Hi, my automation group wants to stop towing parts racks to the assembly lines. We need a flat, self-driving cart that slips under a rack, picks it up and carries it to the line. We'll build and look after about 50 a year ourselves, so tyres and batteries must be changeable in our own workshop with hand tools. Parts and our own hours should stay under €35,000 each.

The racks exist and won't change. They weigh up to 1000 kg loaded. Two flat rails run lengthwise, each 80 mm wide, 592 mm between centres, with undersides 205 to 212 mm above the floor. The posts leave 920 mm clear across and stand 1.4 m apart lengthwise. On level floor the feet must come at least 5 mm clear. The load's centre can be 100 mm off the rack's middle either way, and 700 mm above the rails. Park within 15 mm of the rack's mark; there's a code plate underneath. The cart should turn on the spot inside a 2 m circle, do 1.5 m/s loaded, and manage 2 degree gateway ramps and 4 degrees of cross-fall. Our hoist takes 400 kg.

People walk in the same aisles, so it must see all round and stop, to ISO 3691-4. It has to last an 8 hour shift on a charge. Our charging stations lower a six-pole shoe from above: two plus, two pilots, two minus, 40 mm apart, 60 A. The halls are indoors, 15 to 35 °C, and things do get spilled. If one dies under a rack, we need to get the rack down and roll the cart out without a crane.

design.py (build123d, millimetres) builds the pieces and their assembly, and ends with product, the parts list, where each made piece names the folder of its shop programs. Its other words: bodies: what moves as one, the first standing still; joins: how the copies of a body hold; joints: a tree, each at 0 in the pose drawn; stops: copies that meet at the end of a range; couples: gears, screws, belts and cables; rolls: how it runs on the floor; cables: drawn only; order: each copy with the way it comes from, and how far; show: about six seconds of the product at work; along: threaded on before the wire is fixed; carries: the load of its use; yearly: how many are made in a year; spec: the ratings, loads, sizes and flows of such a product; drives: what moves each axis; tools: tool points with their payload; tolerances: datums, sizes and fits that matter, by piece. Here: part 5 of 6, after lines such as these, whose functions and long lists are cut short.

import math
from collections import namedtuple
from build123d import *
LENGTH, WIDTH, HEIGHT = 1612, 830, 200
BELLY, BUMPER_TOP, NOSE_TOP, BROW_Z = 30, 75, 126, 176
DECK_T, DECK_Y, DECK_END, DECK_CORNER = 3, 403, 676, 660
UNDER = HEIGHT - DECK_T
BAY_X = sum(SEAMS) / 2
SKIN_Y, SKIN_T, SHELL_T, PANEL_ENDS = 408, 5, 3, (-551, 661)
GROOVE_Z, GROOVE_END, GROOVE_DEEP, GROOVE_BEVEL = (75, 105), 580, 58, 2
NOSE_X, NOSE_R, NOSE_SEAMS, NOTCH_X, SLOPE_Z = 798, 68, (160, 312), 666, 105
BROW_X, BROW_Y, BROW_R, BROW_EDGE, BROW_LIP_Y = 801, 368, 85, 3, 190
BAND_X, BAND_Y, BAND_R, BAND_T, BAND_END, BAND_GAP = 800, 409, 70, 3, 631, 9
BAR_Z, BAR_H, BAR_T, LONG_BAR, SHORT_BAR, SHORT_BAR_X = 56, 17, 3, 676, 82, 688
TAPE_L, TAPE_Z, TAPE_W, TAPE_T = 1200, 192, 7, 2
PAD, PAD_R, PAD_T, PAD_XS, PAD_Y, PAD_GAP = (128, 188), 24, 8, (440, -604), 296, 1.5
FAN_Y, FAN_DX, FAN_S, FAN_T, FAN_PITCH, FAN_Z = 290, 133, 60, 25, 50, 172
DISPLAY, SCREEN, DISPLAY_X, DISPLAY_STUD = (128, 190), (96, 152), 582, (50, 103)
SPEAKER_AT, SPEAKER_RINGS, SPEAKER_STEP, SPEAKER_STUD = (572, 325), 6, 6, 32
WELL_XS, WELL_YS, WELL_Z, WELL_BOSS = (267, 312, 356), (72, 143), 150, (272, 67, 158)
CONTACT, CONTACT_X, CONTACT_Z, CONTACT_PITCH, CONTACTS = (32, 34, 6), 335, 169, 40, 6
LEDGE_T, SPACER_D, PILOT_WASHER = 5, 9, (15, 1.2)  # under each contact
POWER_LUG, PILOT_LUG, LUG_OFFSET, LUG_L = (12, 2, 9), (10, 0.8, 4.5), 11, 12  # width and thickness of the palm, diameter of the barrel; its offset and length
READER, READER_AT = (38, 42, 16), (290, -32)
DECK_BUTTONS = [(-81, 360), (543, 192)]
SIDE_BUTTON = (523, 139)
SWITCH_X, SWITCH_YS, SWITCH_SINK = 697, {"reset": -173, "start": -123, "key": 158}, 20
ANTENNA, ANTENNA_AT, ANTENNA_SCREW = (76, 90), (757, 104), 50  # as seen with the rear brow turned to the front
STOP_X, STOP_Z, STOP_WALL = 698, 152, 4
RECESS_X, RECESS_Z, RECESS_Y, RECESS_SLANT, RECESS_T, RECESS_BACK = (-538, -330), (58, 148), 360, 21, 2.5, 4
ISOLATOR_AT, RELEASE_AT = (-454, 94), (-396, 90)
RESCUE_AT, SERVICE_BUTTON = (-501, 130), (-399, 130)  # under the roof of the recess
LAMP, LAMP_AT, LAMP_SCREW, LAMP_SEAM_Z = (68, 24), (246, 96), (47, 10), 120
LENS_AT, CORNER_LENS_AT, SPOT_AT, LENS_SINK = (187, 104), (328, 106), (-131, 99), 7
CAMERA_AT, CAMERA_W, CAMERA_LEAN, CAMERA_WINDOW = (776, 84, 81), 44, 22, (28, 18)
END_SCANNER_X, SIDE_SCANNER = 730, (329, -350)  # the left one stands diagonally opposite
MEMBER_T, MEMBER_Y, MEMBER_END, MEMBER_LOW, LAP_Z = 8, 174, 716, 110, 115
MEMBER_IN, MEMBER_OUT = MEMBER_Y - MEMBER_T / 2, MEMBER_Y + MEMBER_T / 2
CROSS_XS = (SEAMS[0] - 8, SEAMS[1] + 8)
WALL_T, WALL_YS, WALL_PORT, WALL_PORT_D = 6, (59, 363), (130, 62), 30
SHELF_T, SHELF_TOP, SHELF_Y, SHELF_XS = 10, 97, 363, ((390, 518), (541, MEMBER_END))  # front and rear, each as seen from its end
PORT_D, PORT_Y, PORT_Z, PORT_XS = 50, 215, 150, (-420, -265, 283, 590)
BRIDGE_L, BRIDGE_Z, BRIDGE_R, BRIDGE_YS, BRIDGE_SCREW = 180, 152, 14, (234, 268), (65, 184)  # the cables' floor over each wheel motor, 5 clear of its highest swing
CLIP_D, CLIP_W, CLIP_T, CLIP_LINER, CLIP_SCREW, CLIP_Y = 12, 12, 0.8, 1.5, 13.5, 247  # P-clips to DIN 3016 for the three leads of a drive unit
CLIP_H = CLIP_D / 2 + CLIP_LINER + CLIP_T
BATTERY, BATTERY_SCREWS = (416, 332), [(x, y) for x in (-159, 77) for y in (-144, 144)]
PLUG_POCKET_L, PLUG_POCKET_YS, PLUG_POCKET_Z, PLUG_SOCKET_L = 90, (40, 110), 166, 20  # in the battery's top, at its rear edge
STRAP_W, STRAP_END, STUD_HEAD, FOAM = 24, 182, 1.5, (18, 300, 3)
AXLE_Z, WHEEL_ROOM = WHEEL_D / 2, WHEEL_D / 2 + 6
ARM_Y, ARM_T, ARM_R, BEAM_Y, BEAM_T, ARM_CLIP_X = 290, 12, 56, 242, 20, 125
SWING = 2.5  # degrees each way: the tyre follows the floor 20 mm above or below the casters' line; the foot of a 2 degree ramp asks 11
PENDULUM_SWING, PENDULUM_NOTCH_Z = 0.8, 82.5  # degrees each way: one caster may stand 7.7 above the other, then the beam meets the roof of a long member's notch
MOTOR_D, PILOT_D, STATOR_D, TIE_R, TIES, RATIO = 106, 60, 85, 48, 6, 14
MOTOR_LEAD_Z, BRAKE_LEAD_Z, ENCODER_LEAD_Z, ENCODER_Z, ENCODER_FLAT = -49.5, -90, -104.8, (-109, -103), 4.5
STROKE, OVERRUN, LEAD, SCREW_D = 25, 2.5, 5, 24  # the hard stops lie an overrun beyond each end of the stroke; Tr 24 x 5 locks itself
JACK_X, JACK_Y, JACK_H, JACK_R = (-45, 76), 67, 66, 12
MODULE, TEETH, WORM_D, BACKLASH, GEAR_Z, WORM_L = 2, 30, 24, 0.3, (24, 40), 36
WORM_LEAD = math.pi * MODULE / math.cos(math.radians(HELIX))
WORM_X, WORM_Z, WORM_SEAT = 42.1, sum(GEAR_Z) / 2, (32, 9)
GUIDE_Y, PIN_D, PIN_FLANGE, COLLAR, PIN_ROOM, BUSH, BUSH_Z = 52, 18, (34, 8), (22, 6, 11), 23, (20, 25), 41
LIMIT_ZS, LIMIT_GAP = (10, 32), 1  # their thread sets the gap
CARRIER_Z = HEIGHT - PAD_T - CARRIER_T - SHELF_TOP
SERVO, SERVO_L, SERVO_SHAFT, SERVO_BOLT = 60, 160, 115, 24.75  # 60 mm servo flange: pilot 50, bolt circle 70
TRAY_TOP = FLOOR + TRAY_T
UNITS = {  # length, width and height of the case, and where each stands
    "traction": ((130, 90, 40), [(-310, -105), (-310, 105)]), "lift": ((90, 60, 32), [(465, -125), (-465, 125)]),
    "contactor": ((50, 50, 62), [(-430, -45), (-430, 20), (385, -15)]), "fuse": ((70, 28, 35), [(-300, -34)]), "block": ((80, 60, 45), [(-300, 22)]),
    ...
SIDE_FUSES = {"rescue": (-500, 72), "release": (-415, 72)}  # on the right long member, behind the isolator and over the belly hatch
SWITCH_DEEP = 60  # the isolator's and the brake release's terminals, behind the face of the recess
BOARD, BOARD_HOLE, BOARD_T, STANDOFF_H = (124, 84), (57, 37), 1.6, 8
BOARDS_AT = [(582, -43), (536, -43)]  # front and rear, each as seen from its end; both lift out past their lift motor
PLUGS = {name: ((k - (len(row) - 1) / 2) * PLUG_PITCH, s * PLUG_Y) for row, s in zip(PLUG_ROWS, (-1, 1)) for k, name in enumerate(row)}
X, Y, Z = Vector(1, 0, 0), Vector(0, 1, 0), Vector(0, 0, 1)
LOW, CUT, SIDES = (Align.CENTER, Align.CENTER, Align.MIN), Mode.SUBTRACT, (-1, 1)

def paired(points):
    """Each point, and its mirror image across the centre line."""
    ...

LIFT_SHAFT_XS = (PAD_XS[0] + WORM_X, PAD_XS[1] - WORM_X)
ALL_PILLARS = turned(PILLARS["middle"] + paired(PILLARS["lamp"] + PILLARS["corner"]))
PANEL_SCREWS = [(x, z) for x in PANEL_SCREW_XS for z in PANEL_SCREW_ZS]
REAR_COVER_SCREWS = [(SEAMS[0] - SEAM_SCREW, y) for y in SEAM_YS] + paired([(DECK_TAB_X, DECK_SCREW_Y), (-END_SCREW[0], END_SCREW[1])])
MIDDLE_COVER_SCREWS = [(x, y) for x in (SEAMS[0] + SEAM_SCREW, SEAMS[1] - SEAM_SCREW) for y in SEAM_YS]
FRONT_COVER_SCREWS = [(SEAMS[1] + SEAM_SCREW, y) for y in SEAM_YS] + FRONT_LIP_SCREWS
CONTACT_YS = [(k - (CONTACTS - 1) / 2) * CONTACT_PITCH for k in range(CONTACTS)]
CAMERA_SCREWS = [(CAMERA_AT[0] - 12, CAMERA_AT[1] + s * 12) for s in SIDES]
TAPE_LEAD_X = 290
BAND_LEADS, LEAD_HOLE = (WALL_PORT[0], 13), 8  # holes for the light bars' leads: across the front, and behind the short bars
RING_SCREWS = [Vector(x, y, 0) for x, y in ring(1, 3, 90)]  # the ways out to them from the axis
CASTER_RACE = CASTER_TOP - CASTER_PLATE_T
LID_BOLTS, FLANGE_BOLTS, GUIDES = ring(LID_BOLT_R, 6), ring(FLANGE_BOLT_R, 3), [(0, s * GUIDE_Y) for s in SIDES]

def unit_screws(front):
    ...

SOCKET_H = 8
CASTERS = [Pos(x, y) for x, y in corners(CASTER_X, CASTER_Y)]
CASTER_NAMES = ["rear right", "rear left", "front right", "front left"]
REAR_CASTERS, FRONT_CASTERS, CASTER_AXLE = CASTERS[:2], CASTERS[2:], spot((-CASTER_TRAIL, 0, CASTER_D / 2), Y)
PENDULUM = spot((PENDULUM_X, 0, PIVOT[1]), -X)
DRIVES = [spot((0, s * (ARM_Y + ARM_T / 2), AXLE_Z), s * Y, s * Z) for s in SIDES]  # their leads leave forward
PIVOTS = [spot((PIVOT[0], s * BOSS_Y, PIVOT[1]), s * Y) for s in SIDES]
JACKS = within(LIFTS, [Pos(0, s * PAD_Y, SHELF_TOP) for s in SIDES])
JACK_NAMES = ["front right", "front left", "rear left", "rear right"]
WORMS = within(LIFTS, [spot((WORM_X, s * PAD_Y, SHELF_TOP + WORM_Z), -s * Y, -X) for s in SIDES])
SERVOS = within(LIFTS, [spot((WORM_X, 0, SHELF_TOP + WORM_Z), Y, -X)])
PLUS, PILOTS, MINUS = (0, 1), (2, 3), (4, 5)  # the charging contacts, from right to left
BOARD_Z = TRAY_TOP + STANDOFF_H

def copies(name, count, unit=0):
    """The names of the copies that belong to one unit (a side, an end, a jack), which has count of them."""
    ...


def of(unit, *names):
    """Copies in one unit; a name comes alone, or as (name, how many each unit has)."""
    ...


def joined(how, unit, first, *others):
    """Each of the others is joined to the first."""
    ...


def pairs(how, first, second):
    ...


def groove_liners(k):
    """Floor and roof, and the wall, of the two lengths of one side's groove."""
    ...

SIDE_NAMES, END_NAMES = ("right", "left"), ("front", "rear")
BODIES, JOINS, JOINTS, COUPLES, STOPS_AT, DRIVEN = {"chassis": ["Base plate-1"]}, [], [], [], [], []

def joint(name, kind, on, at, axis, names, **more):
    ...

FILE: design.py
for k, side in enumerate(SIDE_NAMES):
    rocker, wheel, rotor, axle = f"{side} rocker", f"{side} wheel", f"{side} rotor", DRIVES[k].position
    joint(rocker, "hinge", "chassis", PIVOTS[k].position, Y, of(
        k, "Swing arm", "Rocker beam", "Rocker bar", "Caster seat", "Pivot boss", ("Pivot bush", 2), "Motor housing", "Motor lead bush", "Wheel motor stator", "Wheel motor windings", ("Motor bearing outer ring", 2), "End shield",
        ("Tie screw", TIES), "Brake body", "Encoder head", "Encoder cap", "Brake lead bush", ("Encoder screw", 2), ("Brake screw", 3), "Stub axle", "Reducer ring", ("Ring screw", 3), ("Wheel bearing inner ring", 2), "Wheel lock nut")
        + of(k, "Seal sleeve", "Arm clip screw") + of(4 + k, "Cable clip", "Cable clip liner") + of(k, "Caster plate", ("Caster screw", 4)), range=[-SWING, SWING], holds_by="load")  # the floor under its two wheels sets it
    joint(wheel, "hinge", rocker, axle, Y, of(
        k, "Wheel hub", "Wheel rim", "Tyre", "Tyre band", "Hub cap", ("Hub screw", 3), ("Wheel screw", 6), ("Reducer screw", 6), "Reducer carrier", ("Wheel bearing outer ring", 2), "Wheel seal"))
    joint(rotor, "hinge", rocker, axle, Y, of(
        k, "Rotor shaft", "Wheel motor rotor", ("Motor bearing inner ring", 2), "Sun key", "Brake key", "Brake disc", "Encoder ring", "Encoder washer", "Encoder ring screw", "Reducer sun"))
    COUPLES.append({"follows": rotor, "drive": wheel, "ratio": RATIO, "between": of(k, "Reducer sun", "Reducer carrier"), "unit": True})
    STOPS_AT += [{"joint": rocker, "at": SWING, "between": [*of(k, "Swing arm"), "Cross member-1"]}, {"joint": rocker, "at": -SWING, "between": of(k, "Rocker beam", "Front shelf")}]
    # 2.2 N m x 14 x 0.94; 1.8 m/s. The brakes, 750 N a wheel, stop it laden in 1.4 m without locking, down to a friction of 0.4
    DRIVEN.append({"joint": wheel, "by": of(k, "Wheel motor stator", "Wheel motor rotor"), "rated": 29, "peak": 85, "speed": 1375, "brake": True})
    JOINS += (joined("weld", k, "Rocker bar", "Swing arm", "Rocker beam") + joined("weld", k, "Rocker beam", "Pivot boss", "Caster seat")
              + joined("press", k, "Pivot boss", ("Pivot bush", 2)) + joined("snap", k, "Pivot pin", "Pivot circlip")
              + joined("glue", k, "Motor housing", "Wheel motor stator") + [[f"Motor bearing outer ring-{2 * k + 1}", *of(k, "Motor housing"), "glue"]]  # retaining compound, as in the next line
              + joined("glue", k, "Rotor shaft", "Wheel motor rotor", "Reducer sun") + joined("glue", k, "Stub axle", "Reducer ring", "Seal sleeve")
              + joined("press", k, "Rotor shaft", ("Motor bearing inner ring", 2), "Sun key", "Brake key")  # the keys are tight in P9 keyways, drawn at their nominal width
              + joined("press", k, "Motor housing", "Motor lead bush") + joined("press", k, "Encoder cap", "Brake lead bush")
              + joined("press", k, "Wheel hub", "Wheel seal", ("Wheel bearing outer ring", 2)) + joined("press", k, "Wheel rim", "Tyre band"))

joint("rear axle", "hinge", "chassis", PENDULUM.position, X, of(0, "Axle beam", "Right axle seat", "Left axle seat", "Axle boss", ("Axle bush", 2), ("Rear caster head", 2), ("Rear caster screw", 2)),
      range=[-PENDULUM_SWING, PENDULUM_SWING], holds_by="load")  # the floor under its two casters sets it
STOPS_AT += [{"joint": "rear axle", "at": s * PENDULUM_SWING, "between": ["Axle beam-1", member]} for s, member in zip(SIDES, copies("Long member", 2))]
JOINS += joined("weld", 0, "Axle beam", "Axle boss", "Right axle seat", "Left axle seat") + joined("press", 0, "Axle boss", ("Axle bush", 2)) + joined("snap", 0, "Axle pin", "Axle circlip")

for k, name in enumerate(CASTER_NAMES):
    at, (end, side) = CASTERS[k].position, name.split()
    carrier, caster = (f"{side} rocker", "Caster") if end == "front" else ("rear axle", "Rear caster")
    joint(f"{name} swivel", "hinge", carrier, at + Z * CASTER_RACE, Z, of(k % 2, f"{caster} fork"))
    joint(f"{name} caster wheel", "hinge", f"{name} swivel", at + CASTER_AXLE.position, Y, of(k % 2, f"{caster} wheels"))

for k, name in enumerate(JACK_NAMES):
    at, end, leads = JACKS[k].position, END_NAMES[k // 2], k % 2 == 0
    lift, nut, shaft = f"{end} lift" if leads else f"{name} pad", f"{name} nut", f"{end} lift shaft"
    joint(lift, "slide", "chassis", at + Z * CARRIER_Z, Z, of(k, "Pad carrier", "Lead screw", ("Guide pin", 2), ("Guide collar", 2), ("Guide collar screw", 2), ("Carrier screw", 3), ("Guide pin screw", 2))
          + of(k // 2, "Right pad" if at.Y < 0 else "Left pad") + of(k // 2 + 2 * (at.Y > 0), ("Pad screw", 2)), range=[-OVERRUN, STROKE + OVERRUN])
    joint(nut, "hinge", "chassis", at + Z * WORM_Z, Z, of(k, "Lift nut", "Nut key", "Worm wheel", "Thrust bearing balls", "Thrust bearing race", "Lid bearing inner ring",
                                                          "Upper thrust bearing race", "Upper thrust bearing balls"))  # the balls go round half as fast
    STOPS_AT += [{"joint": lift, "at": -OVERRUN, "between": of(k, "Lead screw", "Jack lid")}, {"joint": lift, "at": STROKE + OVERRUN, "between": [f"Guide collar-{2 * k + 1}", *of(k, "Jack housing")]}]
    if leads:
        joint(shaft, "hinge", "chassis", SERVOS[k // 2].position, Y if at.X > 0 else -Y,
              of(k // 2, "Lift motor shaft", ("Cross shaft", 2), ("Coupling", 4), ("Coupling screw", 8), ("Worm", 2), ("Worm bearing inner ring", 4)))
        COUPLES += [{"follows": nut, "drive": lift, "ratio": -360 / LEAD, "between": of(k, "Lift nut", "Lead screw")},
                    {"follows": shaft, "drive": nut, "ratio": -TEETH, "between": of(k, "Worm", "Worm wheel")}]
        # 1.91 N m through worm (0.5) and screw (0.33), both poorly greased, gives 11.9 kN on the pair of pads; the payload asks up to 6.6
        DRIVEN.append({"joint": lift, "by": of(k // 2, "Lift motor", "Lift motor shaft"), "rated": 10000, "peak": 20000, "speed": 8.3, "brake": True})
    else:
        COUPLES += [{"follows": nut, "drive": shaft, "ratio": -1 / TEETH, "between": of(k, "Worm wheel", "Worm")},
                    {"follows": lift, "drive": nut, "ratio": -LEAD / 360, "between": of(k, "Lead screw", "Lift nut")}]
    inner, outer = of(k, ("Coupling", 2))
    JOINS += (joined("press", k, "Jack housing", ("Guide bush", 2)) + joined("glue", k, "Jack lid", "Wiper")
              + [[c, f"{end.title()} shelf-{k % 2 + 1}", "press"] for c in of(k, ("Jack dowel", 2))]
              + joined("press", k, "Lift nut", "Nut key", "Worm wheel", "Thrust bearing race", "Upper thrust bearing race", "Lid bearing inner ring") + joined("press", k, "Worm", ("Worm bearing inner ring", 2))
              + joined("clamp", k, "Cross shaft", ("Coupling", 2))
              + pairs("clamp", [inner, outer], [*of(k // 2, "Lift motor shaft"), *of(k, "Worm")]))

# The frame is MAG welded; a plate's side: 1 right, 2 left
STANDING = copies("Long member", 2) + copies("Cross member", 2) + copies("Side plate", 2) + copies("End wall", 4) + copies("Shelf rib", 2) + copies("Jack rib", 8) + copies("Pivot lug", 2) + copies("Axle cheek", 2)
SHELVES, CORNER_SIDES = copies("Front shelf", 2) + copies("Rear shelf", 2), (1, 2, 2, 1)
JOINS += ([[c, "Base plate-1", "weld"] for c in STANDING]
          + [[c, m, "weld"] for c in copies("Cross member", 2) for m in copies("Long member", 2) + copies("Side plate", 2)]
          + [[c, m, "weld"] for c in copies("Axle cheek", 2) for m in copies("Long member", 2)]  # the front cheek's fillets lie behind it, clear of the power plate
          + [[c, f"Long member-{side}", "weld"] for names in (SHELVES, copies("End wall", 4)) for c, side in zip(names, CORNER_SIDES)]
          + pairs("weld", SHELVES[2:], copies("End wall", 2, 1)) + pairs("weld", copies("Brow seat", 4), copies("End wall", 4))
          + pairs("weld", copies("Shelf rib", 2), SHELVES[:1:-1]) + [[c, SHELVES[n // 2 % 2], "weld"] for n, c in enumerate(copies("Jack rib", 8))]
          + pairs("weld", copies("Jack rib", 8)[::2], copies("Long member", 2) * 2) + pairs("weld", copies("Deck tab", 2, 1), copies("Cross member", 2)[::-1])
          + [[c, f"Side plate-{side}", "weld"] for c, side in zip(copies("Deck rail", 4) + copies("Deck tab", 2), CORNER_SIDES + (1, 2))]
          + pairs("weld", copies("Deck rail", 4), ["Cross member-2"] * 2 + ["Cross member-1"] * 2)
          + [[c, other, "weld"] for n, c in enumerate(copies("Pivot lug", 2)) for other in ("Cross member-2", SHELVES[n], f"Jack rib-{2 * n + 2}")]
          + pairs("press", copies("Lifting socket", 4), [f"Deck rail-{k}" for k in (4, 3, 1, 2)]) + joined("press", 0, "Base plate", ("Battery dowel", 2))
          + pairs("snap", copies("Grommet", 12), ["Cross member-1"] * 2 + ["Cross member-2"] * 2 + copies("Long member", 2) * 4) + pairs("snap", copies("Nose grommet", 4), copies("End wall", 4))
          + [["Front cover-1", c, "weld"] for c in copies("Weld stud", 12)] + joined("glue", 0, "Middle cover", "Rating plate")  # the studs are projection welded
          + joined("press", 0, "Middle cover", ("Rating plate rivet", 2)) + joined("glue", 0, "Contact well", "Well gasket"))
for k in range(2):
    JOINS += (joined("weld", k, "Bumper band", ("Bumper foot", 2)) + joined("glue", k, "Bumper band", "Safety edge", "Long light bar", ("Short light bar", 2))
              + joined("glue", k, "Side plate", "LED tape") + joined("glue", k, "Battery strap", "Battery foam"))
    for plates, wall in groove_liners(k):  # TIG welded
        JOINS += [[c, other, "weld"] for c in plates for other in (wall, f"{SIDE_NAMES[k].title()} side panel-1")]


# ---------------------------------------------------------------- order of assembly
def put(names, way=None, travel=0, **more):
    return {"put": list(names), **({"from": list(way), "travel": travel} if way else {}), **more}


def group(name, steps, way=None, travel=0, **more):
    return [{"group": name, "steps": steps}, put(["@" + name], way, travel, **more)]


DROP = HEIGHT + 20


def frame_steps():
    return [put(["Base plate-1"]), *(put(copies(name, count), Z, DROP) for name, count in (
        ("Long member", 2), ("Cross member", 2), ("Pivot lug", 2), ("Axle cheek", 2), ("End wall", 4), ("Shelf rib", 2), ("Jack rib", 8), ("Front shelf", 2), ("Rear shelf", 2), ("Brow seat", 4), ("Side plate", 2), ("Deck rail", 4), ("Deck tab", 4))),
        put(copies("Lifting socket", 2), path=[[0, 0, -25], [60, 0, 0], [0, 0, DROP]]), put(copies("Lifting socket", 2, 1), path=[[0, 0, -25], [-60, 0, 0], [0, 0, DROP]]),
        put(copies("Grommet", 4), path=[[20, 0, 0], [40, 0, 0], [0, 0, DROP]]), put(copies("Grommet", 12)[4:], path=[[0, 20, 0], [0, 0, DROP]]),
        *(put(of(k, ("Nose grommet", 2)), way, 20) for k, way in enumerate((X, -X))), put(copies("Battery dowel", 2), Z, DROP),
        put(copies("Deck post", 2), Z, DROP), put(copies("Post screw", 2), -Z, 80)]


def bridge_steps(k):
    return [put(of(k, "Cable bridge"), Z, DROP), put(of(k, ("Bridge screw", 2)), path=[[0, SIDES[k] * 20, 0], [0, 0, DROP]]),
            *(put(of(n, "Cable clip", "Cable clip liner"), Z, DROP) for n in (2 * k, 2 * k + 1)), put(of(k, ("Bridge clip screw", 2)), Z, DROP)]


def drive_steps(k):
    out = SIDES[k] * Y
    rocker = [put(of(k, "Swing arm")), put(of(k, "Rocker bar"), out, 90), put(of(k, "Rocker beam"), -out, 60), put(of(k, "Pivot boss"), -out, 60), put(of(k, "Caster seat"), Z, 40),
              *(put([c], s * out, 40) for c, s in zip(of(k, ("Pivot bush", 2)), SIDES))]
    front, back = ([f"Motor bearing {race} ring-{2 * k + n}" for race in ("inner", "outer")] for n in (1, 2))
    rotor = [put(of(k, "Rotor shaft")), put(of(k, "Wheel motor rotor"), -out, 100), put(front, out, 50), put(back, -out, 70), put(of(k, "Sun key"), SIDES[k] * Z, 40)]
    motor = [put(of(k, "Motor housing")), put(of(k, "Wheel motor stator", "Wheel motor windings"), -out, 60), put(of(k, "Motor lead bush"), X, 20),
             *group(f"rotor {k + 1}", rotor, -out, 100), put(of(k, "End shield"), -out, 70)]
    stub = [put(of(k, "Stub axle")), put(of(k, "Reducer ring", "Reducer carrier", "Reducer sun"), out, 70),
            *(put([c], (DRIVES[k] * Pos(u)).position - DRIVES[k].position, 30) for c, u in zip(of(k, ("Ring screw", 3)), RING_SCREWS)), put(of(k, "Seal sleeve"), out, 60)]
    hub = [put(of(k, "Wheel hub")), put(of(k, "Wheel seal"), -out, 30),
           *(put([f"Wheel bearing {race} ring-{2 * k + n}" for race in ("inner", "outer")], out, 50) for n in (1, 2))]
    encoder = [put(of(k, "Encoder cap")), put(of(k, "Encoder head"), out, 60), put(of(k, ("Encoder screw", 2)), -out, 20), put(of(k, "Brake lead bush"), X, 20)]
    unit = [*rocker, *group(f"stub {k + 1}", stub, out, 70), *group(f"motor {k + 1}", motor, -out, 70), put(of(k, "Brake key"), SIDES[k] * Z, 70),
            put(of(k, ("Tie screw", TIES)), -out, 130), put(of(k, "Brake disc"), -out, 60), put(of(k, "Brake body"), -out, 60),
            *(put(of(k, name), -out, 20) for name in ("Encoder ring", "Encoder washer", "Encoder ring screw")),
            *group(f"encoder {k + 1}", encoder, -out, 70), put(of(k, ("Brake screw", 3)), -out, 70), *group(f"hub {k + 1}", hub, out, 70),
            put(of(k, "Wheel lock nut"), out, 30), put(of(k, "Hub cap"), out, 30), put(of(k, ("Hub screw", 3), ("Reducer screw", 6)), out, 30),
            put(of(4 + k, "Cable clip", "Cable clip liner"), -out, 110), put(of(k, "Arm clip screw"), -out, 120)]
    wheel = [put(of(k, "Wheel rim")), put(of(k, "Tyre band", "Tyre"), out, 70)]
    return [*group(f"rocker {k + 1}", unit, -Z, 130), put(of(k, "Pivot pin"), out, 200), put(of(k, "Pivot circlip"), path=[list(-out * 20), [0, 0, DROP]]),
            put(of(k, "Pivot screw"), Z, DROP), *group(f"wheel {k + 1}", wheel, out, 120), put(of(k, ("Wheel screw", 6)), out, 80), *bridge_steps(k)]


def axle_steps():
    axle = [put(["Axle beam-1"]), put(["Axle boss-1"], X, 50), put(of(0, "Right axle seat", "Left axle seat"), Z, 40), *(put([c], -s * X, 40) for c, s in zip(copies("Axle bush", 2), SIDES)),
            *(step for k in range(2) for step in (put(of(k, "Rear caster head", "Rear caster fork", "Rear caster wheels"), -Z, 60), put(of(k, "Rear caster screw"), Z, 40)))]
    return [*group("rear axle", axle, -Z, 100), put(["Axle pin-1"], -X, 200), put(["Axle circlip-1"], path=[[20, 0, 0], [0, 0, DROP]]), put(copies("Axle pin screw", 2), -Z, 40)]


def jack_steps(k):
    at = JACKS[k].position
    inward, middle = -Y if at.Y > 0 else Y, -X if at.X > 0 else X
    races = [[f"Worm bearing {race} ring-{2 * k + n}" for race in ("inner", "outer")] for n in (1, 2)]
    # The thrust bearings come apart: each shaft washer is pressed on the nut by itself, with the nut's end on the anvil, so that no ball bears the press
    nut = [put(of(k, "Lift nut")), put(of(k, "Thrust bearing race"), -Z, 20), put(of(k, "Nut key"), -middle, 20), put(of(k, "Worm wheel"), Z, 50), put(of(k, "Upper thrust bearing race"), Z, 30),
           put(of(k, "Upper thrust bearing balls", "Upper thrust bearing seat"), Z, 30), put(of(k, "Lid bearing inner ring", "Lid bearing outer ring"), Z, 20)]
    lid = [put(of(k, "Jack lid")), put(of(k, "Wiper"), -Z, 20)]
    return [put(of(k, "Jack housing")), put(of(k, ("Guide bush", 2)), Z, 50), put(of(k, "Grease nipple"), middle, 20),
            put(of(k, "Thrust bearing seat", "Thrust bearing balls"), Z, 100), *group(f"nut {k + 1}", nut, Z, 90),
            put(of(k, "Worm"), inward, 160, lead=WORM_LEAD, at=list(WORMS[k].position)), put(races[0], inward, 50), put(races[1], -inward, 30),
            *(put(of(2 * k + n, name), way, 40) for n, way in enumerate((inward, -inward)) for name in ("Bearing retainer", ("Retainer screw", 2))),
            put(of(k, "Thrust shim"), Z, 30), *group(f"lid {k + 1}", lid, Z, 50), put(of(k, ("Lid screw", len(LID_BOLTS))), Z, 50), put(of(k, "Lead screw"), Z, 90, lead=LEAD, at=list(at)),
            put(of(k, ("Guide pin", 2)), Z, 90), put(of(k, ("Guide collar", 2)), -Z, 20), put(of(k, ("Guide collar screw", 2)), -Z, 30),
            *([put(of(k // 2, ("Limit switch", 2)), middle, 50)] if k % 2 == 0 else [])]


def lift_steps(k):
    """The motor first; then, on each side, the shaft line outward and the jack, which is screwed down and then dowelled. Both pads stand on their lower stops when the outer couplings are clamped."""
    face, mount, screw = (Y, "Motor mount-1", "Mount screw") if k == 0 else (-Y, "Rear motor mount-1", "Rear mount screw")
    motor = [put(of(k, "Lift motor", "Lift motor shaft")), put([mount], face, 60), put(of(k, ("Lift motor screw", 4)), face, 60)]
    steps = [*group(f"lift motor {k + 1}", motor, Z, DROP), put(copies(screw, 2), Z, DROP)]
    for n, s in zip((2 * k, 2 * k + 1), SIDES):
        (inner, outer), slid = of(n, ("Coupling", 2)), lambda travel: [list(s * face * travel), [0, 0, DROP]]
        steps += [put([inner], path=slid(20)), put(of(n, "Cross shaft"), path=slid(20)), put(of(2 * n, ("Coupling screw", 2)), Z, DROP),
                  put(of(n, "Shaft guard"), path=slid(120)), put(of(n, "Guard screw"), path=slid(30)), put([outer], path=slid(20)),
                  *group(f"jack {n + 1}", jack_steps(n), path=slid(20)), put(of(n, ("Jack screw", 4)), Z, DROP), put(of(n, ("Jack dowel", 2)), Z, DROP),
                  put(of(2 * n + 1, ("Coupling screw", 2)), Z, DROP)]
    return [*steps, put(of(k, ("Pad carrier", 2)), Z, 60), put(of(k, ("Carrier screw", 6), ("Guide pin screw", 4)), Z, 60)]


def scanner_steps(k):
    steps = []
    for n, name in enumerate(("End scanner", "Side scanner")):
        unit = [put(of(k, name, f"{name} hood")), put(of(k, f"{name} plate"), -Z, 20), put(of(2 * n + k, ("Scanner screw", 4)), -Z, 20), put(of(2 * k + n, ("Levelling screw", 3)), Z, 170)]
        steps += [*group(f"{name.lower()} {k + 1}", unit, Z, DROP), put(of(2 * k + n, ("Scanner plate screw", 3)), Z, DROP)]
    return steps


def tray_steps(front):
    names = (of(0, "Computer", "Safety controller", "Inertial unit", "Ethernet hub", "Lift amplifier", "Charge fuse") + of(2, "Contactor") if front else
             of(0, ("Wheel amplifier", 2), ("Contactor", 2), "Main fuse", "Distribution block", "Converter", "Precharge resistor", "Control fuse", "Branch fuses", "Relay module", "Wireless client")
             + of(1, "Lift amplifier"))
    screws, rear = copies("Unit screw", len(unit_screws(False) + unit_screws(True))), len(unit_screws(False))
    k, plate = 1 - front, "Control plate" if front else "Power plate"
    steps = [put(of(0, plate)), put(names, Z, 90), put(screws[rear:] if front else screws[:rear], Z, 90), put(of(k, ("Standoff", 4)), Z, 90), put(of(k, "Signal board"), Z, 90), put(of(k, ("Board screw", 4)), Z, 90)]
    return [*group(plate.lower(), steps, path=[[0, 0, 15 if front else 60], [10 if front else -10, 0, 0], [0, 0, DROP]]), put(of(int(front), ("Plate screw", 4)), Z, DROP)]


def device_steps(name, head, way, k=0, plate=()):
    return [*(put(of(k, p), way, 30) for p in plate), put(of(k, f"{name} body", head), way, 70), put(of(k, f"{name} contacts"), -way, 40)]


def barrel_steps(name, k, way):
    return [put(of(k, name), way, 90), put(of(k, f"{name} nut"), -way, 90)]


def side_steps(k):
    out = SIDES[k] * Y
    recess = [put(["Switch recess-1"]), *barrel_steps("Push button", 4, out), *barrel_steps("Rescue socket", 0, out),
              *device_steps("Isolator", "Isolator handle", out, plate=["Isolator plate"]), *device_steps("Brake release", "Brake release handle", out)]
    panel = [put([f"{SIDE_NAMES[k].title()} side panel-1"]), *(step for plates, wall in groove_liners(k) for step in (put(plates, -out, 20), put([wall], -out, 70))), *barrel_steps("Push button", 2 + k, out)]
    if k == 0:
        panel += [*group("switch recess", recess, -out, 70), put(copies("Recess screw", 4), out, 20)]
    return group(f"side panel {k + 1}", panel, out, 140)


def end_steps(k):
    ahead, steps = (X if k == 0 else -X), []
    for n, hand in enumerate(("Right", "Left")):
        out = SIDES[(n + k) % 2] * Y
        corner = [put(of(k, f"{hand} corner cover")), *device_steps("Stop button", "Stop button head", out, 2 * k + n, ["Stop button plate"]),
                  put([f"Range sensor-{4 * k + n + 1}"], ahead, 50), put([f"Range sensor nut-{4 * k + n + 1}"], path=[list(-ahead * 26), [0, 0, -100]])]
        lamp = [put(of(k, f"{hand} lamp shell")), put(of(k, f"{hand} marker lamp"), path=[list(-ahead * 10), [0, 0, -100]]), put(of(2 * k + n, ("Lamp screw", 2)), ahead, 20),
                put([f"Range sensor-{4 * k + n + 3}"], ahead, 50), put([f"Range sensor nut-{4 * k + n + 3}"], path=[list(-ahead * 26), [0, 0, -100]])]
        steps += [*group(f"corner {2 * k + n + 1}", corner, out, 120), *group(f"lamp shell {2 * k + n + 1}", lamp, ahead, 100)]
    nose = [put(of(k, "Nose shell")), *barrel_steps("Spot lamp", k, ahead), put(of(k, "Camera"), Z, 70), put(of(k, ("Camera screw", 2)), -Z, 60)]
    bumper = [put(of(k, "Bumper band")), put(of(k, ("Bumper foot", 2)), Z, 60), put(of(k, "Safety edge"), ahead, 190), put(of(k, "Long light bar"), ahead, 20),
              *(put([c], s * ahead.X * Y, 20) for c, s in zip(of(k, ("Short light bar", 2)), SIDES))]
    return [*steps, *group(f"nose {k + 1}", nose, ahead, 100), put(of(k, ("Shell screw", len(ALL_PILLARS) // 2)), -Z, 26),
            *group(f"bumper {k + 1}", bumper, ahead, 200), put(of(k, ("Bumper screw", 4)), -Z, 22)]


def deck_steps():
    front_brow = [put(["Front brow-1"]), *device_steps("Reset button", "Reset button cap", Z), *device_steps("Start selector", "Start selector handle", Z), *device_steps("Mode selector", "Mode selector handle", Z)]
    rear_brow = [put(["Rear brow-1"]), put(["Antenna-1"], -Z, 40), put(copies("Antenna screw", 2), Z, 40)]
    fans = [[put(of(k, "Fan carrier")), *(put(of(n, "Fan frame", "Fan rotor"), Z, 40) for n in (2 * k, 2 * k + 1)), put(of(k, ("Fan screw", 4)), -Z, 25)] for k in range(2)]
    middle = [put(["Middle cover-1"]), put(["Rating plate-1"], Z, 10), put(copies("Rating plate rivet", 2), Z, 10), *barrel_steps("Push button", 0, Z), *group("fans 1", fans[0], -Z, 40), *group("fans 2", fans[1], -Z, 40), put(copies("Fan carrier screw", 8), Z, 20)]
    well = [put(["Contact well-1"]), put(copies("Contact O-ring", CONTACTS) + ["Reader O-ring-1", "Well gasket-1"], Z, 60),
            put(copies("Charging contact", CONTACTS) + copies("Well floor screw", 2) + ["Code reader-1"], Z, 60),
            *(put(copies(*kind), -Z, 60) for kind in (("Contact spacer", CONTACTS), ("Cable lug", 4), ("Pilot washer", 2), ("Pilot lug", 2), ("Contact screw", CONTACTS), ("Reader screw", 2)))]
    front = [put(["Front cover-1"]), put(copies("Weld stud", 12), -Z, 20), put(["Display-1", *copies("Speaker", 2)], -Z, 30), put(copies("Stud nut", 12), -Z, 50), *barrel_steps("Push button", 1, Z),
             *group("contact well", well, -Z, 50), put(copies("Well screw", 6), Z, 20)]
    strips = [step for k, s in enumerate(SIDES) for step in (put(of(k, "LED tape"), s * Y, 20), put(of(k, "Light strip"), s * Y, 60),
                                                               put(of(k, ("Strip washer", 4)), s * Y, 30), put(of(k, ("Strip screw", 4)), s * Y, 30))]
    return [*group("front brow", front_brow, Z, 80), *group("rear brow", rear_brow, Z, 40), put(copies("Brow screw", 12), Z, 40), *strips, put(["Rear cover-1"], Z, 20),
            *group("middle cover", middle, Z, 50), *group("front cover", front, Z, 90), put(copies("Deck screw", len(REAR_COVER_SCREWS + MIDDLE_COVER_SCREWS + FRONT_COVER_SCREWS)) + copies("Battery screw", 4), Z, 20),
            put(copies("Right pad", 2) + copies("Left pad", 2), Z, 20), put(copies("Pad screw", 8), Z, 30)]


# The frame stands on trestles, so that what is screwed from below can be reached; eye bolts in its sockets lift it there for service
ORDER = [*frame_steps(), *drive_steps(0), *drive_steps(1), *(put(of(k, "Caster plate", "Caster fork", "Caster wheels"), -Z, 100) for k in range(2)), put(copies("Caster screw", 8), -Z, 110), *axle_steps(),
         put(["Earth strap-1"], -Z, 30), put(["Earth strap screw-1"], -Z, 40), *tray_steps(False), *tray_steps(True),
         put(["Drain pipe-1"], Z, DROP), put(["Drain pipe screw-1"], Z, DROP),
         *(put(names, path=[[0, -20, 0], [0, 0, DROP]]) for names in (["Rescue fuse-1", "Release fuse-1"], copies("Fuse holder screw", 4))), *scanner_steps(0), *scanner_steps(1),
         *lift_steps(0), *lift_steps(1), *side_steps(0), *side_steps(1), *end_steps(0), *end_steps(1), *(put(of(k, ("Panel screw", len(PANEL_SCREWS))), s * Y, 20) for k, s in enumerate(SIDES)),
         put(of(0, "Battery case", ("Battery module", 2), "Battery monitor", "Battery lid"), Z, DROP),
         *(step for k in range(2) for step in group(f"battery strap {k + 1}", [put(of(k, "Battery strap")), put(of(k, "Battery foam"), -Z, 10)], Z, 20)), put(copies("Battery strap screw", 4), Z, 30),
         put(["Belly hatch-1"], -Z, 10), put(copies("Hatch screw", 4), -Z, 20), *deck_steps()]


# ---------------------------------------------------------------- wiring
RED, DARK, ORANGE, GREEN, YELLOW, GREY, BLUE = (f"{colour} rubber" for colour in ("red", "black", "orange", "green", "yellow", "grey", "blue"))
BEND = 3.6  # radius of a bend, in diameters
SLOTS = sorted(((a, b) for a in range(-2, 3) for b in range(-2, 3)), key=lambda slot: math.hypot(*slot))  # places in a bundle, from its middle outward
REAR_PORT, FRONT_PORT, SERVICE_PORT, NOSE_PORT = PORT_XS[1], PORT_XS[2], PORT_XS[0], PORT_XS[3]
PORT_IN, NOSE_LANE_X, CROSSING_XS, STOP_LANE = MEMBER_IN - 28, 750, (664, 595), (150, 116)
LOW_Z, GUARD_Z, FRONT_Z, REAR_Z = 80, 102, 128, 176  # the levels at which leads cross the bays; the second lies under the shaft guards
OVER_AXLE = (678, 98)  # x and z from where the rear leads run level, over the axle's cheeks and under the shaft guards
TRUNK_PITCH, TRUNK_RISE, WALL_XS, LOOP_X = 7, 19, (CROSS_XS[0] + 38, CROSS_XS[1] - 38), ARM_CLIP_X + 10  # the trunks rise so far from the cross members to their bridges


def to(x=None, y=None, z=None):
    return x, y, z


def lane(slot, pitch, *moves):
    """The moves of a trunk, shifted to one cable's place in the bundle."""
    across, up = (pitch * v for v in SLOTS[slot])
    return [tuple(v if v is None else v + shift for v, shift in zip(move, (across, across, up))) for move in moves]


def at_end(k, *moves):
    """Moves drawn at the front (0), turned to the rear (1)."""
    return [tuple(-v if k and n < 2 and v is not None else v for n, v in enumerate(move)) for move in moves]


def rise(point, z):
    return [point, to(z=z)]


def plug(point):
    return [to(*point[:2]), to(z=point[2])]


def socket(kind, along, row=0, k=0):
    """A socket in one of a unit's two rows, or one of its two studs (along -1 or 1, no row)."""
    (long, wide, high), places = UNITS[kind]
    return places[k][0] + along * (1 if row else long / 4), places[k][1] + row * (wide / 2 - 10), TRAY_TOP + high + SOCKET_H


def header(k, name):
    return at_end(k, (BOARDS_AT[k][0] + PLUGS[name][0], BOARDS_AT[k][1] + PLUGS[name][1], BOARD_Z + BOARD_T))[0]


def station(body, point, heading):
    return [body, [round(v, 2) for v in point], [round(v, 4) for v in heading]]


def cable(d, finish, start, *moves, rides="chassis"):
    """Straight runs from move to move, each corner rounded."""
    way = [Vector(start)]
    for move in moves:
        way.append(Vector(*(old if new is None else new for old, new in zip(way[-1], move))))
    runs = [(b - a).normalized() for a, b in zip(way, way[1:])]
    through = [(way[0], runs[0])]
    for corner, before, after in zip(way[1:], runs, runs[1:]):
        reach = BEND * d * math.tan(math.radians(before.get_angle(after)) / 2)
        through += [(corner - before * reach, before), (corner + after * reach, after)] if reach > 0.5 else []
    through.append((way[-1], runs[-1]))
    return {"d": d, "finish": finish, "through": [station(rides, *point) for point in through]}


def looped(below, above):
    """One lead's length on a rocker and its length on the frame, joined by a free half turn toward the front."""
    (body, start, _), (_, end, _) = below["through"][-1], above["through"][0]
    span = Vector(end) - Vector(start)
    return {**below, "through": [*below["through"], station(body, Vector(start) + span / 2 + X * span.length / 2, span.normalized()), *above["through"]]}


def trunk(side, slot, *stations):
    """Along the battery, right (-1) or left (1), by way of these stations; a cable keeps its place in the bundle round both ports."""
    out, up = (TRUNK_PITCH * v for v in SLOTS[slot])
    rear, front, bay, y, z = REAR_PORT - out, FRONT_PORT + out, side * PORT_IN, side * (PORT_Y + out), PORT_Z + up
    moves = {"rear bay": to(rear, bay, z), "rear port": to(rear, y, z), "rear wall": to(WALL_XS[0], y, z), "bridge start": to(-BRIDGE_L / 2, y, z + TRUNK_RISE),
             "bridge end": to(BRIDGE_L / 2, y, z + TRUNK_RISE), "front wall": to(WALL_XS[1], y, z), "front port": to(front, y, z), "front bay": to(front, bay, z)}
    return [moves[name] for name in stations]


BAY_TO_BAY = ("rear bay", "rear port", "rear wall", "bridge start", "bridge end", "front wall", "front port", "front bay")


def forward(side, slot):
    return [*trunk(side, slot, *BAY_TO_BAY[:-1]), *inward(side, slot)]


def inward(side, slot):
    """From a front port into the front bay, and down under the contact well."""
    return [*trunk(side, slot, "front bay"), to(y=side * (PORT_IN - 40), z=FRONT_Z + 3 * SLOTS[slot][1])]


def through_port(x, side, slot):
    return lane(slot, TRUNK_PITCH, to(x, side * (MEMBER_OUT + 36), PORT_Z), to(y=side * PORT_IN))


def from_nose(side, slot):
    """Behind the front shells to the port in the end wall, and through it."""
    return lane(slot, 3.5, to(x=NOSE_LANE_X), to(z=WALL_PORT[1]), to(y=side * WALL_PORT[0]), to(x=MEMBER_END - 16))


def over_axle(slot):
    """On from a port in the rear end wall, as seen from that end."""
    return lane(slot, 3.5, to(x=OVER_AXLE[0], z=OVER_AXLE[1]), to(x=CROSSING_XS[1]))


def from_battery(place):
    """From the socket in the battery's top, through the notch in the rear cross member."""
    return [(BAY_X - BATTERY[0] / 2 + PLUG_POCKET_L - PLUG_SOCKET_L, sum(PLUG_POCKET_YS) / 2 + 16 * place, REAR_Z), to(x=CROSS_XS[0] - 38)]


def lug(n):
    return CONTACT_X + LUG_OFFSET, CONTACT_YS[n], CONTACT_Z - LEDGE_T - LUG_L - PILOT_WASHER[1] * (n in PILOTS)


def terminal(switch, dx, dz, free=20):
    """A lead leaves the back of the isolator or of the brake release."""
    return [(switch[0] + dx, SWITCH_DEEP - RECESS_Y, switch[1] + dz), to(y=SWITCH_DEEP - RECESS_Y + free)]


def to_side_fuse(name, s):
    (long, _, high), (x, z) = UNITS["control fuse"][0], SIDE_FUSES[name]
    return [to(x + s * long / 4, -MEMBER_OUT - high - SOCKET_H - 18, z), to(y=-MEMBER_OUT - high - SOCKET_H)]


def to_battery(place):
    start, leave = from_battery(place)
    return [to(leave[0], *start[1:]), to(*start)]


def studs(kind, k=0):
    return [socket(kind, s, k=k) for s in SIDES]

def power_cables():
    isolator_y, (isolator_x, isolator_z) = SWITCH_DEEP - RECESS_Y, ISOLATOR_AT
    fuse, first, second, precharge, control = studs("fuse"), studs("contactor"), studs("contactor", 1), studs("precharge"), studs("control fuse")
    to_isolator = lambda s: [to(SERVICE_PORT + 9 * s, -100, PORT_Z), to(y=-PORT_Y), to(isolator_x + 14 * s, isolator_y + 32, isolator_z), to(y=isolator_y)]
    return [
        cable(8, RED, *from_battery(-1), *plug(fuse[1])), cable(8, DARK, *from_battery(0), *plug(socket("block", 30, -1))),
        cable(8, RED, *rise(fuse[0], PORT_Z), *to_isolator(1)), cable(8, RED, *rise(first[0], PORT_Z), *to_isolator(-1)),
        cable(8, RED, *rise(first[1], 160), *plug(second[1])), cable(8, RED, *rise(second[0], REAR_Z), *plug(socket("block", -30, -1))),
        cable(3, RED, *rise(precharge[1], 132), *plug(second[1])), cable(3, RED, *rise(precharge[0], 108), *plug(socket("relays", 18, -1))),
        cable(3, RED, *rise(socket("relays", 11, -1), 132), *plug(second[0])),
        cable(5, RED, *rise(first[0], 136), *plug(control[1])), cable(4, RED, *rise(control[0], 112), *plug(socket("converter", 38, -1))),
        cable(4, DARK, *rise(socket("block", -15, -1), 122), to(-380, -12), to(x=-470), *plug(socket("converter", 26, 1))),
        cable(8, DARK, *rise(socket("block", 0, -1), 130), *plug(socket("traction", 10, 1))), cable(8, DARK, *rise(socket("block", -28, 1), 130), *plug(socket("traction", 45, -1, 1))),
        cable(6, DARK, *rise(socket("block", -10, 1), 146), *plug(socket("lift", 32, -1, 1))),
        cable(6, DARK, *rise(socket("block", 28, 1), PORT_Z), *forward(1, 9), to(420, 60), *plug(socket("lift", -32, 1)))]


def rescue_cables():
    """The service pack's way in, the isolator's auxiliary contacts, and the brake release with its own supply."""
    inside = lambda slot: through_port(SERVICE_PORT, -1, slot)
    pole = lambda s: [(RESCUE_AT[0] + 4 * s, -RECESS_Y + 30, RESCUE_AT[1]), to(y=-300)]
    return [
        cable(4, RED, *pole(-1), *to_side_fuse("rescue", -1)), cable(4, RED, *terminal(ISOLATOR_AT, -18, -18), *to_side_fuse("rescue", 1)),
        cable(4, DARK, *pole(1), *inside(14), to(-350, -14), *plug(socket("block", -22, -1))),
        cable(3, YELLOW, *terminal(ISOLATOR_AT, -7, 22), *inside(16), to(-340, -132), *forward(-1, 7), *plug(socket("safety", -5, -1))),
        cable(3, GREY, *terminal(ISOLATOR_AT, 7, 22), *inside(11), to(-330, 60, REAR_Z + 12), *to_battery(1.4)),
        cable(3, RED, *terminal(ISOLATOR_AT, -14, 0, 8), to(-450, -265, 72), *to_side_fuse("release", -1)), cable(3, RED, *terminal(RELEASE_AT, -12, -15), *to_side_fuse("release", 1)),
        cable(3, DARK, *terminal(RELEASE_AT, -12, -7), *inside(10), to(-360, -10), *plug(socket("block", -8, -1))),
        cable(3, YELLOW, *terminal(RELEASE_AT, 0, 15), *inside(20), to(-340, -126), *forward(-1, 10), *plug(socket("safety", 5, -1))),
        *(cable(4, GREY, *terminal(RELEASE_AT, dx, dz), *inside(slot), *plug(socket("traction", -30, -SIDES[k], k))) for k, (dx, dz, slot) in enumerate(((0, -10, 17), (0, 0, 7))))]


def charge_cables():
    fuse, contactor, under_well = studs("charge fuse"), studs("contactor", 2), FRONT_Z - 6
    return [
        cable(8, RED, *rise(socket("fuse", -1), PORT_Z + 7), *trunk(1, 14, *BAY_TO_BAY), to(y=100, z=FRONT_Z), *plug(fuse[0])),
        cable(8, RED, fuse[1], to(x=fuse[1][0] + 14), to(contactor[0][0] - 20, z=contactor[0][2]), contactor[0]),
        *(cable(8, RED, *rise(lug(n), contactor[1][2]), contactor[1]) for n in PLUS),
        *(cable(3, YELLOW, *rise(lug(n), FRONT_Z + 4), *plug(socket("safety", 6 * n - 27, 1))) for n in PILOTS),
        *(cable(8, DARK, *rise(socket("block", u, 1), PORT_Z - 7), *trunk(1, slot, *BAY_TO_BAY), to(y=CONTACT_YS[n], z=under_well), *plug(lug(n))) for n, u, slot in zip(MINUS, (17, 6), (13, 2)))]


def supply_cables():
    out = [rise(socket("branches", 7 * (n % 6) - 17.5, 1 if n < 6 else -1), 116 + 4 * n) for n in range(12)]
    across = lambda n: [to(-500 - 8 * n, 85), to(-350, 90 + 6 * n, 160)]
    return [cable(5, BLUE, *out[5], *plug(socket("converter", 14, 1))),
            cable(4, BLUE, *out[0], *across(0), *forward(1, 1), *plug(socket("computer", -20, -1))), cable(4, BLUE, *out[1], *across(1), *forward(1, 7), *plug(socket("safety", -55, 1))),
            cable(4, BLUE, *out[2], *across(2), *forward(1, 3), to(410, 145), to(445, z=GUARD_Z), to(x=520), to(545, 120, FRONT_Z - 8), *plug(socket("switch", -36, -1))),
            cable(4, BLUE, *out[3], *across(3), *forward(1, 0), to(420, 20), to(445, 10, LOW_Z), *plug(header(0, "supply"))),
            cable(4, BLUE, *out[4], *across(4), *forward(1, 8), to(420, 40), *plug(socket("lift", -38, 1))),
            cable(4, BLUE, *out[6], *plug(header(1, "supply"))), cable(4, BLUE, *out[7], *plug(socket("radio", 0, 1))), cable(4, BLUE, *out[8], *plug(socket("relays", -18, -1))),
            cable(4, BLUE, *out[9], *plug(socket("lift", -4, -1, 1))), cable(4, BLUE, *out[10], *plug(socket("traction", 30, 1))),
            cable(4, BLUE, *out[11], to(-490, 50), to(x=-390), *plug(socket("traction", 20, -1, 1))),
            *(cable(4, BLUE, *rise(socket("relays", 4 - 7 * k, -1), 140), *plug(socket("traction", 0, -SIDES[k], k))) for k in range(2))]


def drive_cables(k):
    """The motor with its Hall sensors, the brake and the encoder of one wheel: clipped to the arm, then in a loop of radius 45 to the clips on the bridge.
    And the motor and the limit switches of one lift."""
    side, face, rocker, wheel = SIDES[k], ARM_Y + ARM_T / 2, f"{SIDE_NAMES[k]} rocker", []
    to_amplifier = lambda slot, u: [*trunk(side, slot, "rear wall", "rear port"), to(y=side * 110), *plug(socket("traction", u, -side, k))]
    switch, leave = terminal(RELEASE_AT, 14, 12 * k - 12)
    to_release = ([*trunk(side, 19, "rear wall", "rear port", "rear bay"), to(x=SERVICE_PORT + 2 * TRUNK_PITCH, y=-100), to(y=-MEMBER_OUT - 36)] if k else
                  [*trunk(side, 19, "rear wall"), to(x=CROSS_XS[0] - 20)]) + [to(switch[0], leave[1], switch[2]), switch]
    leads = ((7, ORANGE, MOTOR_LEAD_Z, 40.5, (2.4, 0), to_amplifier(12, -15)), (4, GREY, BRAKE_LEAD_Z, 43.5, (-2.9, 2.3), to_release), (4, GREEN, ENCODER_LEAD_Z, 26, (-2.9, -2.3), to_amplifier(20, -45)))
    for d, colour, z, r, (out, up), onward in leads:  # out and up: its place in the clips
        to_clip = to(ARM_CLIP_X - 6 - 2.7 * d, side * (ARM_Y - ARM_T / 2 - CLIP_H + out), AXLE_Z + up)
        wheel.append(looped(cable(d, colour, (r, side * (face + z), AXLE_Z), to(x=ARM_R + 12), to_clip, to(x=LOOP_X), rides=rocker),
                            cable(d, colour, (LOOP_X, side * (CLIP_Y + out), BRIDGE_Z + CLIP_H - up), to(x=-BRIDGE_L / 2), *onward)))
    flip, port = 1 - 2 * k, (FRONT_PORT, SERVICE_PORT)[k]
    servo = (LIFT_SHAFT_XS[k], (25 - SERVO_L / 2) * flip, SHELF_TOP + WORM_Z + SERVO / 2 + 6)
    lift = [cable(6, ORANGE, (servo[0] - 12 * flip, *servo[1:]), to(x=servo[0] - 45 * flip), to(z=116), *plug(socket("lift", -12 * flip, -side, k)))]
    for n, (z, slot) in enumerate(zip(LIMIT_ZS, ((19, 12), (13, 14))[k])):
        x = PAD_XS[k] + flip * (JACK_X[0] - 22)
        lift.append(cable(3, GREY, (x, side * (PAD_Y - GUIDE_Y), SHELF_TOP + z), to(x=x - 25 * flip), *lane(slot, TRUNK_PITCH, to(port, side * (PAD_Y - GUIDE_Y), PORT_Z)), to(y=side * 155),
                          *([to(y=-135, z=FRONT_Z - 8 + 6 * n)] if k == 0 else []), *plug(socket("lift", -20 - 10 * n, side, k))))
    return wheel + lift


def nose_cables(k):
    """Lamps, light bars and range sensors at one end, to that end's board."""
    back, marker_back = NOSE_X - LENS_SINK - 26, NOSE_X - SHELL_T - 12
    leads = [("spot", -1, 3, [(back, *SPOT_AT), *(move for n, move in enumerate(from_nose(-1, 3)) if n != 2)]),
             ("long bar", -1, 2, [(BAND_X, -BAND_LEADS[0], BAR_Z - BAR_H / 2 + 2), to(x=770), *lane(2, 3.5, to(740, -WALL_PORT[0], WALL_PORT[1]), to(x=MEMBER_END - 16))])]
    for n, s in enumerate(SIDES):
        leads += [(f"range {2 * n + 1}", s, 0, [(back, s * CORNER_LENS_AT[0], CORNER_LENS_AT[1]), *from_nose(s, 0)]), (f"range {2 * n + 2}", s, 1, [(back, s * LENS_AT[0], LENS_AT[1]), *from_nose(s, 1)]),
                  (f"marker {n + 1}", s, 4, [(marker_back, s * LAMP_AT[0], LAMP_AT[1]), *from_nose(s, 4)]),
                  (f"short bar {n + 1}", s, 5, [(SHORT_BAR_X - BAND_LEADS[1], s * BAND_Y, BAR_Z), to(y=s * 382), *lane(5, 3.5, to(x=NOSE_LANE_X, z=WALL_PORT[1])), *from_nose(s, 5)[2:]])]
    crossing = lambda s, slot: [*(over_axle(slot) if k else lane(slot, 3.5, to(x=CROSSING_XS[0], z=LOW_Z))), *lane(slot, 3.5, to(y=10 if s > 0 else -76))]
    return [cable(4 if "marker" in name else 3, GREY, *at_end(k, *way, *crossing(s, slot)), *plug(header(k, name))) for name, s, slot, way in leads]


def safety_cables():
    """Stop buttons, scanners and bumper edges on two channels each; the switches; the outputs to contactors, relays and amplifiers."""
    (lane_y, lane_z), right, left = STOP_LANE, *([socket("safety", u, row) for u in range(-45, 60, 10)] for row in SIDES)
    stop = lambda s: [(STOP_X, s * (BROW_Y + 1 - 44), STOP_Z), to(y=s * 290), to(z=lane_z), to(y=s * lane_y), to(x=672, z=GUARD_Z)]
    behind_lift = [to(x=455), to(x=425, z=FRONT_Z - 8)]
    edge = [(BAND_X, BAND_LEADS[0], BAR_Z - BAR_H / 2 - 2), to(x=770), *lane(2, 3.5, to(740, WALL_PORT[0], WALL_PORT[1]), to(x=MEMBER_END - 16))]
    scanner = lambda y, z: (END_SCANNER_X - 52, y, z)
    side_scanner = [*rise((SIDE_SCANNER[0] - 40, SIDE_SCANNER[1] + 60, GROOVE_Z[0]), PORT_Z - 14), to(y=-PORT_Y - 35)]
    gather, (charge_x, charge_y) = lambda n: [to(-340, -90 - 6 * n, REAR_Z)], UNITS["contactor"][1][2]
    return [
        cable(4, YELLOW, *stop(-1), *behind_lift, *plug(right[10])), cable(4, YELLOW, *stop(1), *behind_lift, to(y=-40, z=FRONT_Z), *plug(left[10])),
        cable(3, YELLOW, *edge, to(x=672), to(z=GUARD_Z), *behind_lift, to(y=-30, z=FRONT_Z + 6), *plug(left[9])), cable(5, YELLOW, scanner(-30, 92), to(x=440), to(410, -45, 120), *plug(left[8])),
        cable(5, YELLOW, *side_scanner, to(FRONT_PORT + 7, -PORT_Y), *plug(socket("safety", FRONT_PORT + 7 - UNITS["safety"][1][0][0], -1))),
        cable(5, YELLOW, *at_end(1, *side_scanner), *trunk(1, 17, *BAY_TO_BAY[1:-1]), *inward(1, 17), *plug(left[0])),
        cable(4, YELLOW, *at_end(1, *stop(1), to(x=600)), to(-540, -130, REAR_Z), *gather(0), *forward(-1, 0), *plug(left[1])),
        cable(4, YELLOW, *at_end(1, *stop(-1), to(x=600)), to(-540, 110, REAR_Z + 8), to(y=-80), *gather(1), *forward(-1, 1), *plug(left[2])),
        cable(3, YELLOW, *at_end(1, *edge, *over_axle(2)), to(z=REAR_Z - 6), *gather(2), *forward(-1, 2), *plug(left[3])),
        cable(5, YELLOW, *at_end(1, scanner(-48, 92), to(x=CROSSING_XS[1])), to(z=REAR_Z + 8), *gather(3), *forward(-1, 3), *plug(left[4])),
        cable(5, YELLOW, *rise(socket("traction", -55, -1), REAR_Z - 12), *forward(-1, 4), *plug(left[5])),
        cable(4, YELLOW, *rise(socket("traction", 55, 1), 116), *plug(socket("traction", 55, -1, 1))),
        cable(5, YELLOW, *rise(socket("relays", 18, 1), REAR_Z - 12), to(-350, 120), *forward(1, 10), *plug(socket("safety", -50, 1))),
        *(cable(4, YELLOW, *rise(socket("relays", 7 * k - 18, 1), 128), to(-482, y), to(z=96), to(x=x - 25)) for k, (x, y) in enumerate(UNITS["contactor"][1][:2])),
        cable(4, YELLOW, *rise(socket("safety", 60, 1), 116), to(charge_x + 45, -58), to(y=charge_y, z=LOW_Z), to(x=charge_x + 25)),
        cable(4, YELLOW, *rise(socket("traction", -55, 1, 1), 116), *plug(socket("lift", 10, -1, 1))), cable(4, YELLOW, *rise(right[9], FRONT_Z), *plug(socket("lift", -22, 1))),
        *(cable(3, GREY, *rise((SWITCH_X, y, HEIGHT - SWITCH_SINK - 44), 120), to(650, math.copysign(140 - 6 * n, y), GUARD_Z), to(x=450), to(420, y=-100 + 20 * n, z=FRONT_Z - 8), *plug(right[8 - n]))
          for n, y in enumerate(SWITCH_YS.values()))]


def data_cables():
    near, far = ([socket("computer", u, row) for u in range(-5, 70, 10)] for row in SIDES)
    hub = [socket("switch", u, -1) for u in range(-24, 40, 12)]
    to_hub = lambda n: [to(424, 30 + 6 * n), to(445, z=88), to(x=528), to(z=120), *plug(hub[n])]
    camera = [*rise((CAMERA_SCREWS[0][0], *CAMERA_AT[1:]), WALL_PORT[1] + 3.5), *lane(3, 3.5, to(NOSE_LANE_X, WALL_PORT[0] - 24)), *from_nose(1, 3)[2:]]
    return [
        cable(4, GREEN, *rise(near[7], FRONT_Z), *to_hub(0)), cable(4, GREEN, *rise((*READER_AT, WELL_Z), FRONT_Z - 6), *to_hub(1)),
        cable(4, GREEN, *camera, to(x=680), to(z=120), *plug(hub[5])),
        cable(4, GREEN, *at_end(1, *camera, over_axle(3)[0], to(x=CROSSING_XS[1] - 8)), to(z=REAR_Z + 8), to(-340, -114), *forward(-1, 8), *to_hub(2)),
        cable(4, GREEN, *rise(socket("radio", 30, 1), 132), to(-340, -120, PORT_Z + 14), *forward(-1, 9), *to_hub(3)),
        cable(3, DARK, *at_end(1, (ANTENNA_AT[0] - 17, ANTENNA_AT[1] - 35, BROW_Z - 3), to(y=53), to(x=560)), *plug(socket("radio", -30, 1))),
        cable(4, GREEN, *rise(near[0], 120), *plug(socket("safety", 25, 1))), cable(3, GREEN, *rise(socket("inertial", -1), LOW_Z + 12), to(x=440), to(424, z=FRONT_Z), *plug(near[1])),
        cable(4, GREEN, *rise(socket("traction", 15, -1), PORT_Z - 14), *forward(-1, 5), *plug(near[2])),
        cable(3, GREEN, *rise(header(1, "bus"), 120), to(-480, -20, REAR_Z + 10), to(-340, -84), *forward(-1, 6), *plug(near[3])),
        cable(3, GREEN, *rise(header(0, "bus"), LOW_Z), to(x=436), to(z=120), *plug(near[4])),
        cable(3, GREEN, *from_battery(1), *forward(1, 6), *plug(near[5])), cable(4, GREEN, *rise(socket("lift", -17, 1), 116), to(424, -60, FRONT_Z), *plug(socket("computer", 70, -1))),
        cable(5, DARK, (DISPLAY_X - 30, 75, UNDER - 28), to(z=LOW_Z + 8), to(500, 60), to(x=445), to(424, z=FRONT_Z), *plug(near[6])),
        *(cable(3, GREY, (x, y, UNDER - STUD_HEAD - 33), to(z=PORT_Z - 7), *through_port(NOSE_PORT, s, 2)[:1], to(y=s * 135), to(540, s * 135, GUARD_Z), to(x=440), to(y=100 + 8 * s, z=FRONT_Z - 6), *plug(far[6 + (s > 0)]))
          for s, (x, y) in zip(SIDES, paired([SPEAKER_AT])))]


def deck_cables():
    """Fans, LED tapes and push buttons, to the nearer board."""
    place = list(PLUGS).index
    to_rear = lambda name: [*lane(place(name), 3.5, to(-360, 50, REAR_Z + 10)), *plug(header(1, name))]
    to_front = lambda name: [*lane(place(name), 4, to(420, -15), to(440, -40, LOW_Z + 4)), *plug(header(0, name))]
    fan = lambda s, end: [(BAY_X + end * FAN_DX, s * (FAN_Y - FAN_S / 2), FAN_Z + 12), to(y=s * PORT_Y)]
    tape = lambda k: at_end(k, (-TAPE_LEAD_X, -DECK_Y, TAPE_Z), to(y=-370), to(z=REAR_Z - 10))
    side_button = lambda k: at_end(k, (SIDE_BUTTON[0], -SKIN_Y + 30, SIDE_BUTTON[1]), to(y=-360))
    (rear_x, rear_y), (front_x, front_y) = DECK_BUTTONS
    return [
        *(cable(3, GREY, *fan(s, -1), *trunk(s, 11, "rear wall", "rear port", "rear bay"), *to_rear(f"fan {n + 1}")) for n, s in enumerate(SIDES)),
        *(cable(3, GREY, *fan(s, 1), *trunk(s, 11, "front wall", "front port"), *inward(s, 11), *to_front(f"fan {n + 1}")) for n, s in enumerate(SIDES)),
        cable(3, GREY, *tape(0), *trunk(-1, 18, "rear port", "rear bay"), *to_rear("tape")), cable(3, GREY, *tape(1), *trunk(1, 18, "front port"), *inward(1, 18), *to_front("tape")),
        cable(3, GREY, (rear_x, rear_y, HEIGHT - 30), to(z=PORT_Z + 6), *trunk(1, 24, "rear wall", "rear port", "rear bay"), *to_rear("button 1")),
        cable(3, GREY, *side_button(1), *through_port(SERVICE_PORT, 1, 0), *plug(header(1, "button 2"))),
        cable(3, GREY, (SERVICE_BUTTON[0], -RECESS_Y + 30, SERVICE_BUTTON[1]), to(y=-285), *through_port(SERVICE_PORT, -1, 18), to(-500, -60, PORT_Z + 14), *plug(header(1, "button 3"))),
        cable(3, GREY, (front_x, front_y, HEIGHT - 30), to(z=PORT_Z), to(NOSE_PORT), to(y=PORT_IN), to(y=40, z=110), to(590, 5, LOW_Z + 4), *plug(header(0, "button 1"))),
        cable(3, GREY, *side_button(0), *through_port(NOSE_PORT, -1, 0), to(560, -60, LOW_Z + 8), *plug(header(0, "button 2")))]


# Rails. 48 V, 100 A: battery, main fuse, isolator, two contactors in series, distribution block, back to the battery; 16 mm2, 8 across. From its branch fuses,
#   48 V, 25 A (60 A peak) to each wheel amplifier, 2 x 4 mm2; 48 V, 16 A (40 A peak) to each lift amplifier, 2 x 2.5 mm2. The 48 V floats; the strap under the belly leads static to the floor.
#   Precharge: the first contactor closes, a relay of the module puts the resistor across the second for half a second, the second closes, and the relay opens again.
#   Charging, 60 A: two plus contacts, third contactor, 80 A fuse, then to the main fuse, on the battery's side of the isolator; two minus contacts to the block. Each lead has 16 mm2 (125 C)
#   and bears the whole current alone. The poles lie 86 apart, and plus is dead until the charger's shoe signals on both pilot contacts between them, with the robot at rest; a stop makes it dead too.
#   The isolator has three places: battery, off, rescue. On the way to off its auxiliary contacts open first: one has the safety controller stop the charger and drop all three contactors,
#   the other drops the battery's own relay. The charger has no way round the isolator to the converter, so a docked robot goes dead too.
#   Rescue, 48 V, 20 A, 2.5 mm2: a service pack in the socket, rescue fuse, the isolator's third terminal; minus to the block. It takes the battery's place for controls and amplifiers alike,
#   so a robot whose battery is flat or tripped lowers its pads. In the isolator's other two places the socket is dead.
#   Control, 48 V, 15 A: from behind the isolator through the control fuse to the converter, 2.5 mm2.
#   Brake release, 48 V, 3 A, 0.75 mm2: from behind the isolator through the release fuse to the grey switch; minus to the block. While it is held, it takes both 24 V wheel brakes off their amplifiers,
#   puts them in series on this rail, and breaks both lines of the safe torque off. It needs no converter, relay, controller or reset, and works with a stop pressed, on the battery or on a service pack.
#   24 V, 15 A: converter to the branch fuses, 2 x 2.5 mm2; from there, fused at 4 A (the boards at 2 A), 2 x 0.75 mm2 (blue) to computer, safety controller, hub, wireless client,
#   both signal boards, the logic of all four amplifiers, and the relay module. 5 V, 50 mA: on each signal board.
# Wheel motors with their Hall sensors (orange, 3 x 2.5 mm2 and thin wires in one sleeve), encoders (green) and, through the brake release at rest, wheel brakes (grey): their side's wheel amplifier.
#   Its brake output has a supply of its own (blue), through two of the module's relays in series.
# Lift motors with brake and encoder (one orange hybrid cable) and limit switches (grey): their end's lift amplifier. Both lifts run in step, and downward with half their current.
#   The load's centre must lie within 120 of the middle of the drive axle, and at most 800 above the pads. The computer compares the two lifts' currents,
#   and sets a load down again if one pair has over three quarters of it.
# Inputs of the safety controller: four stop buttons, four scanners and two bumper edges (yellow, two channels each), the pilot contacts, the brow's three switches, the isolator,
#   and the mirror contacts of all contactors and relays, which must have dropped before a reset. Its outputs (yellow): safe torque off of the four amplifiers, and each contactor and relay coil
#   by itself (those in the rear bay by way of the module's terminals). A stop cuts the drives and the supply of their brake outputs.
#   The amplifiers' cables also bring it the wheel encoders' two channels. The scanners' cables hold supply and safe Ethernet; it hands their scans on to the computer.
# CAN: from the computer (green) to the front lift amplifier, and to the right wheel amplifier, whence it runs on in the yellow cables to the left one and the rear lift amplifier.
# Fans, LED tapes, light bars, marker and spot lamps: low-side outputs of the signal boards; range sensors and push buttons: their inputs (grey). The boards: RS-485 to the computer (green).
# Cameras, code reader and wireless client: the hub (green); antenna: the wireless client; display, speakers, inertial unit, battery monitor and safety controller: the computer.
# A pair or bundle is drawn as one cable, without its plugs, its ties, or the slack that lets a cover be lifted and unplugged
CABLES = [*power_cables(), *rescue_cables(), *charge_cables(), *supply_cables(), *drive_cables(0), *drive_cables(1), *nose_cables(0), *nose_cables(1), *safety_cables(), *data_cables(), *deck_cables()]

PAYLOAD = 1000
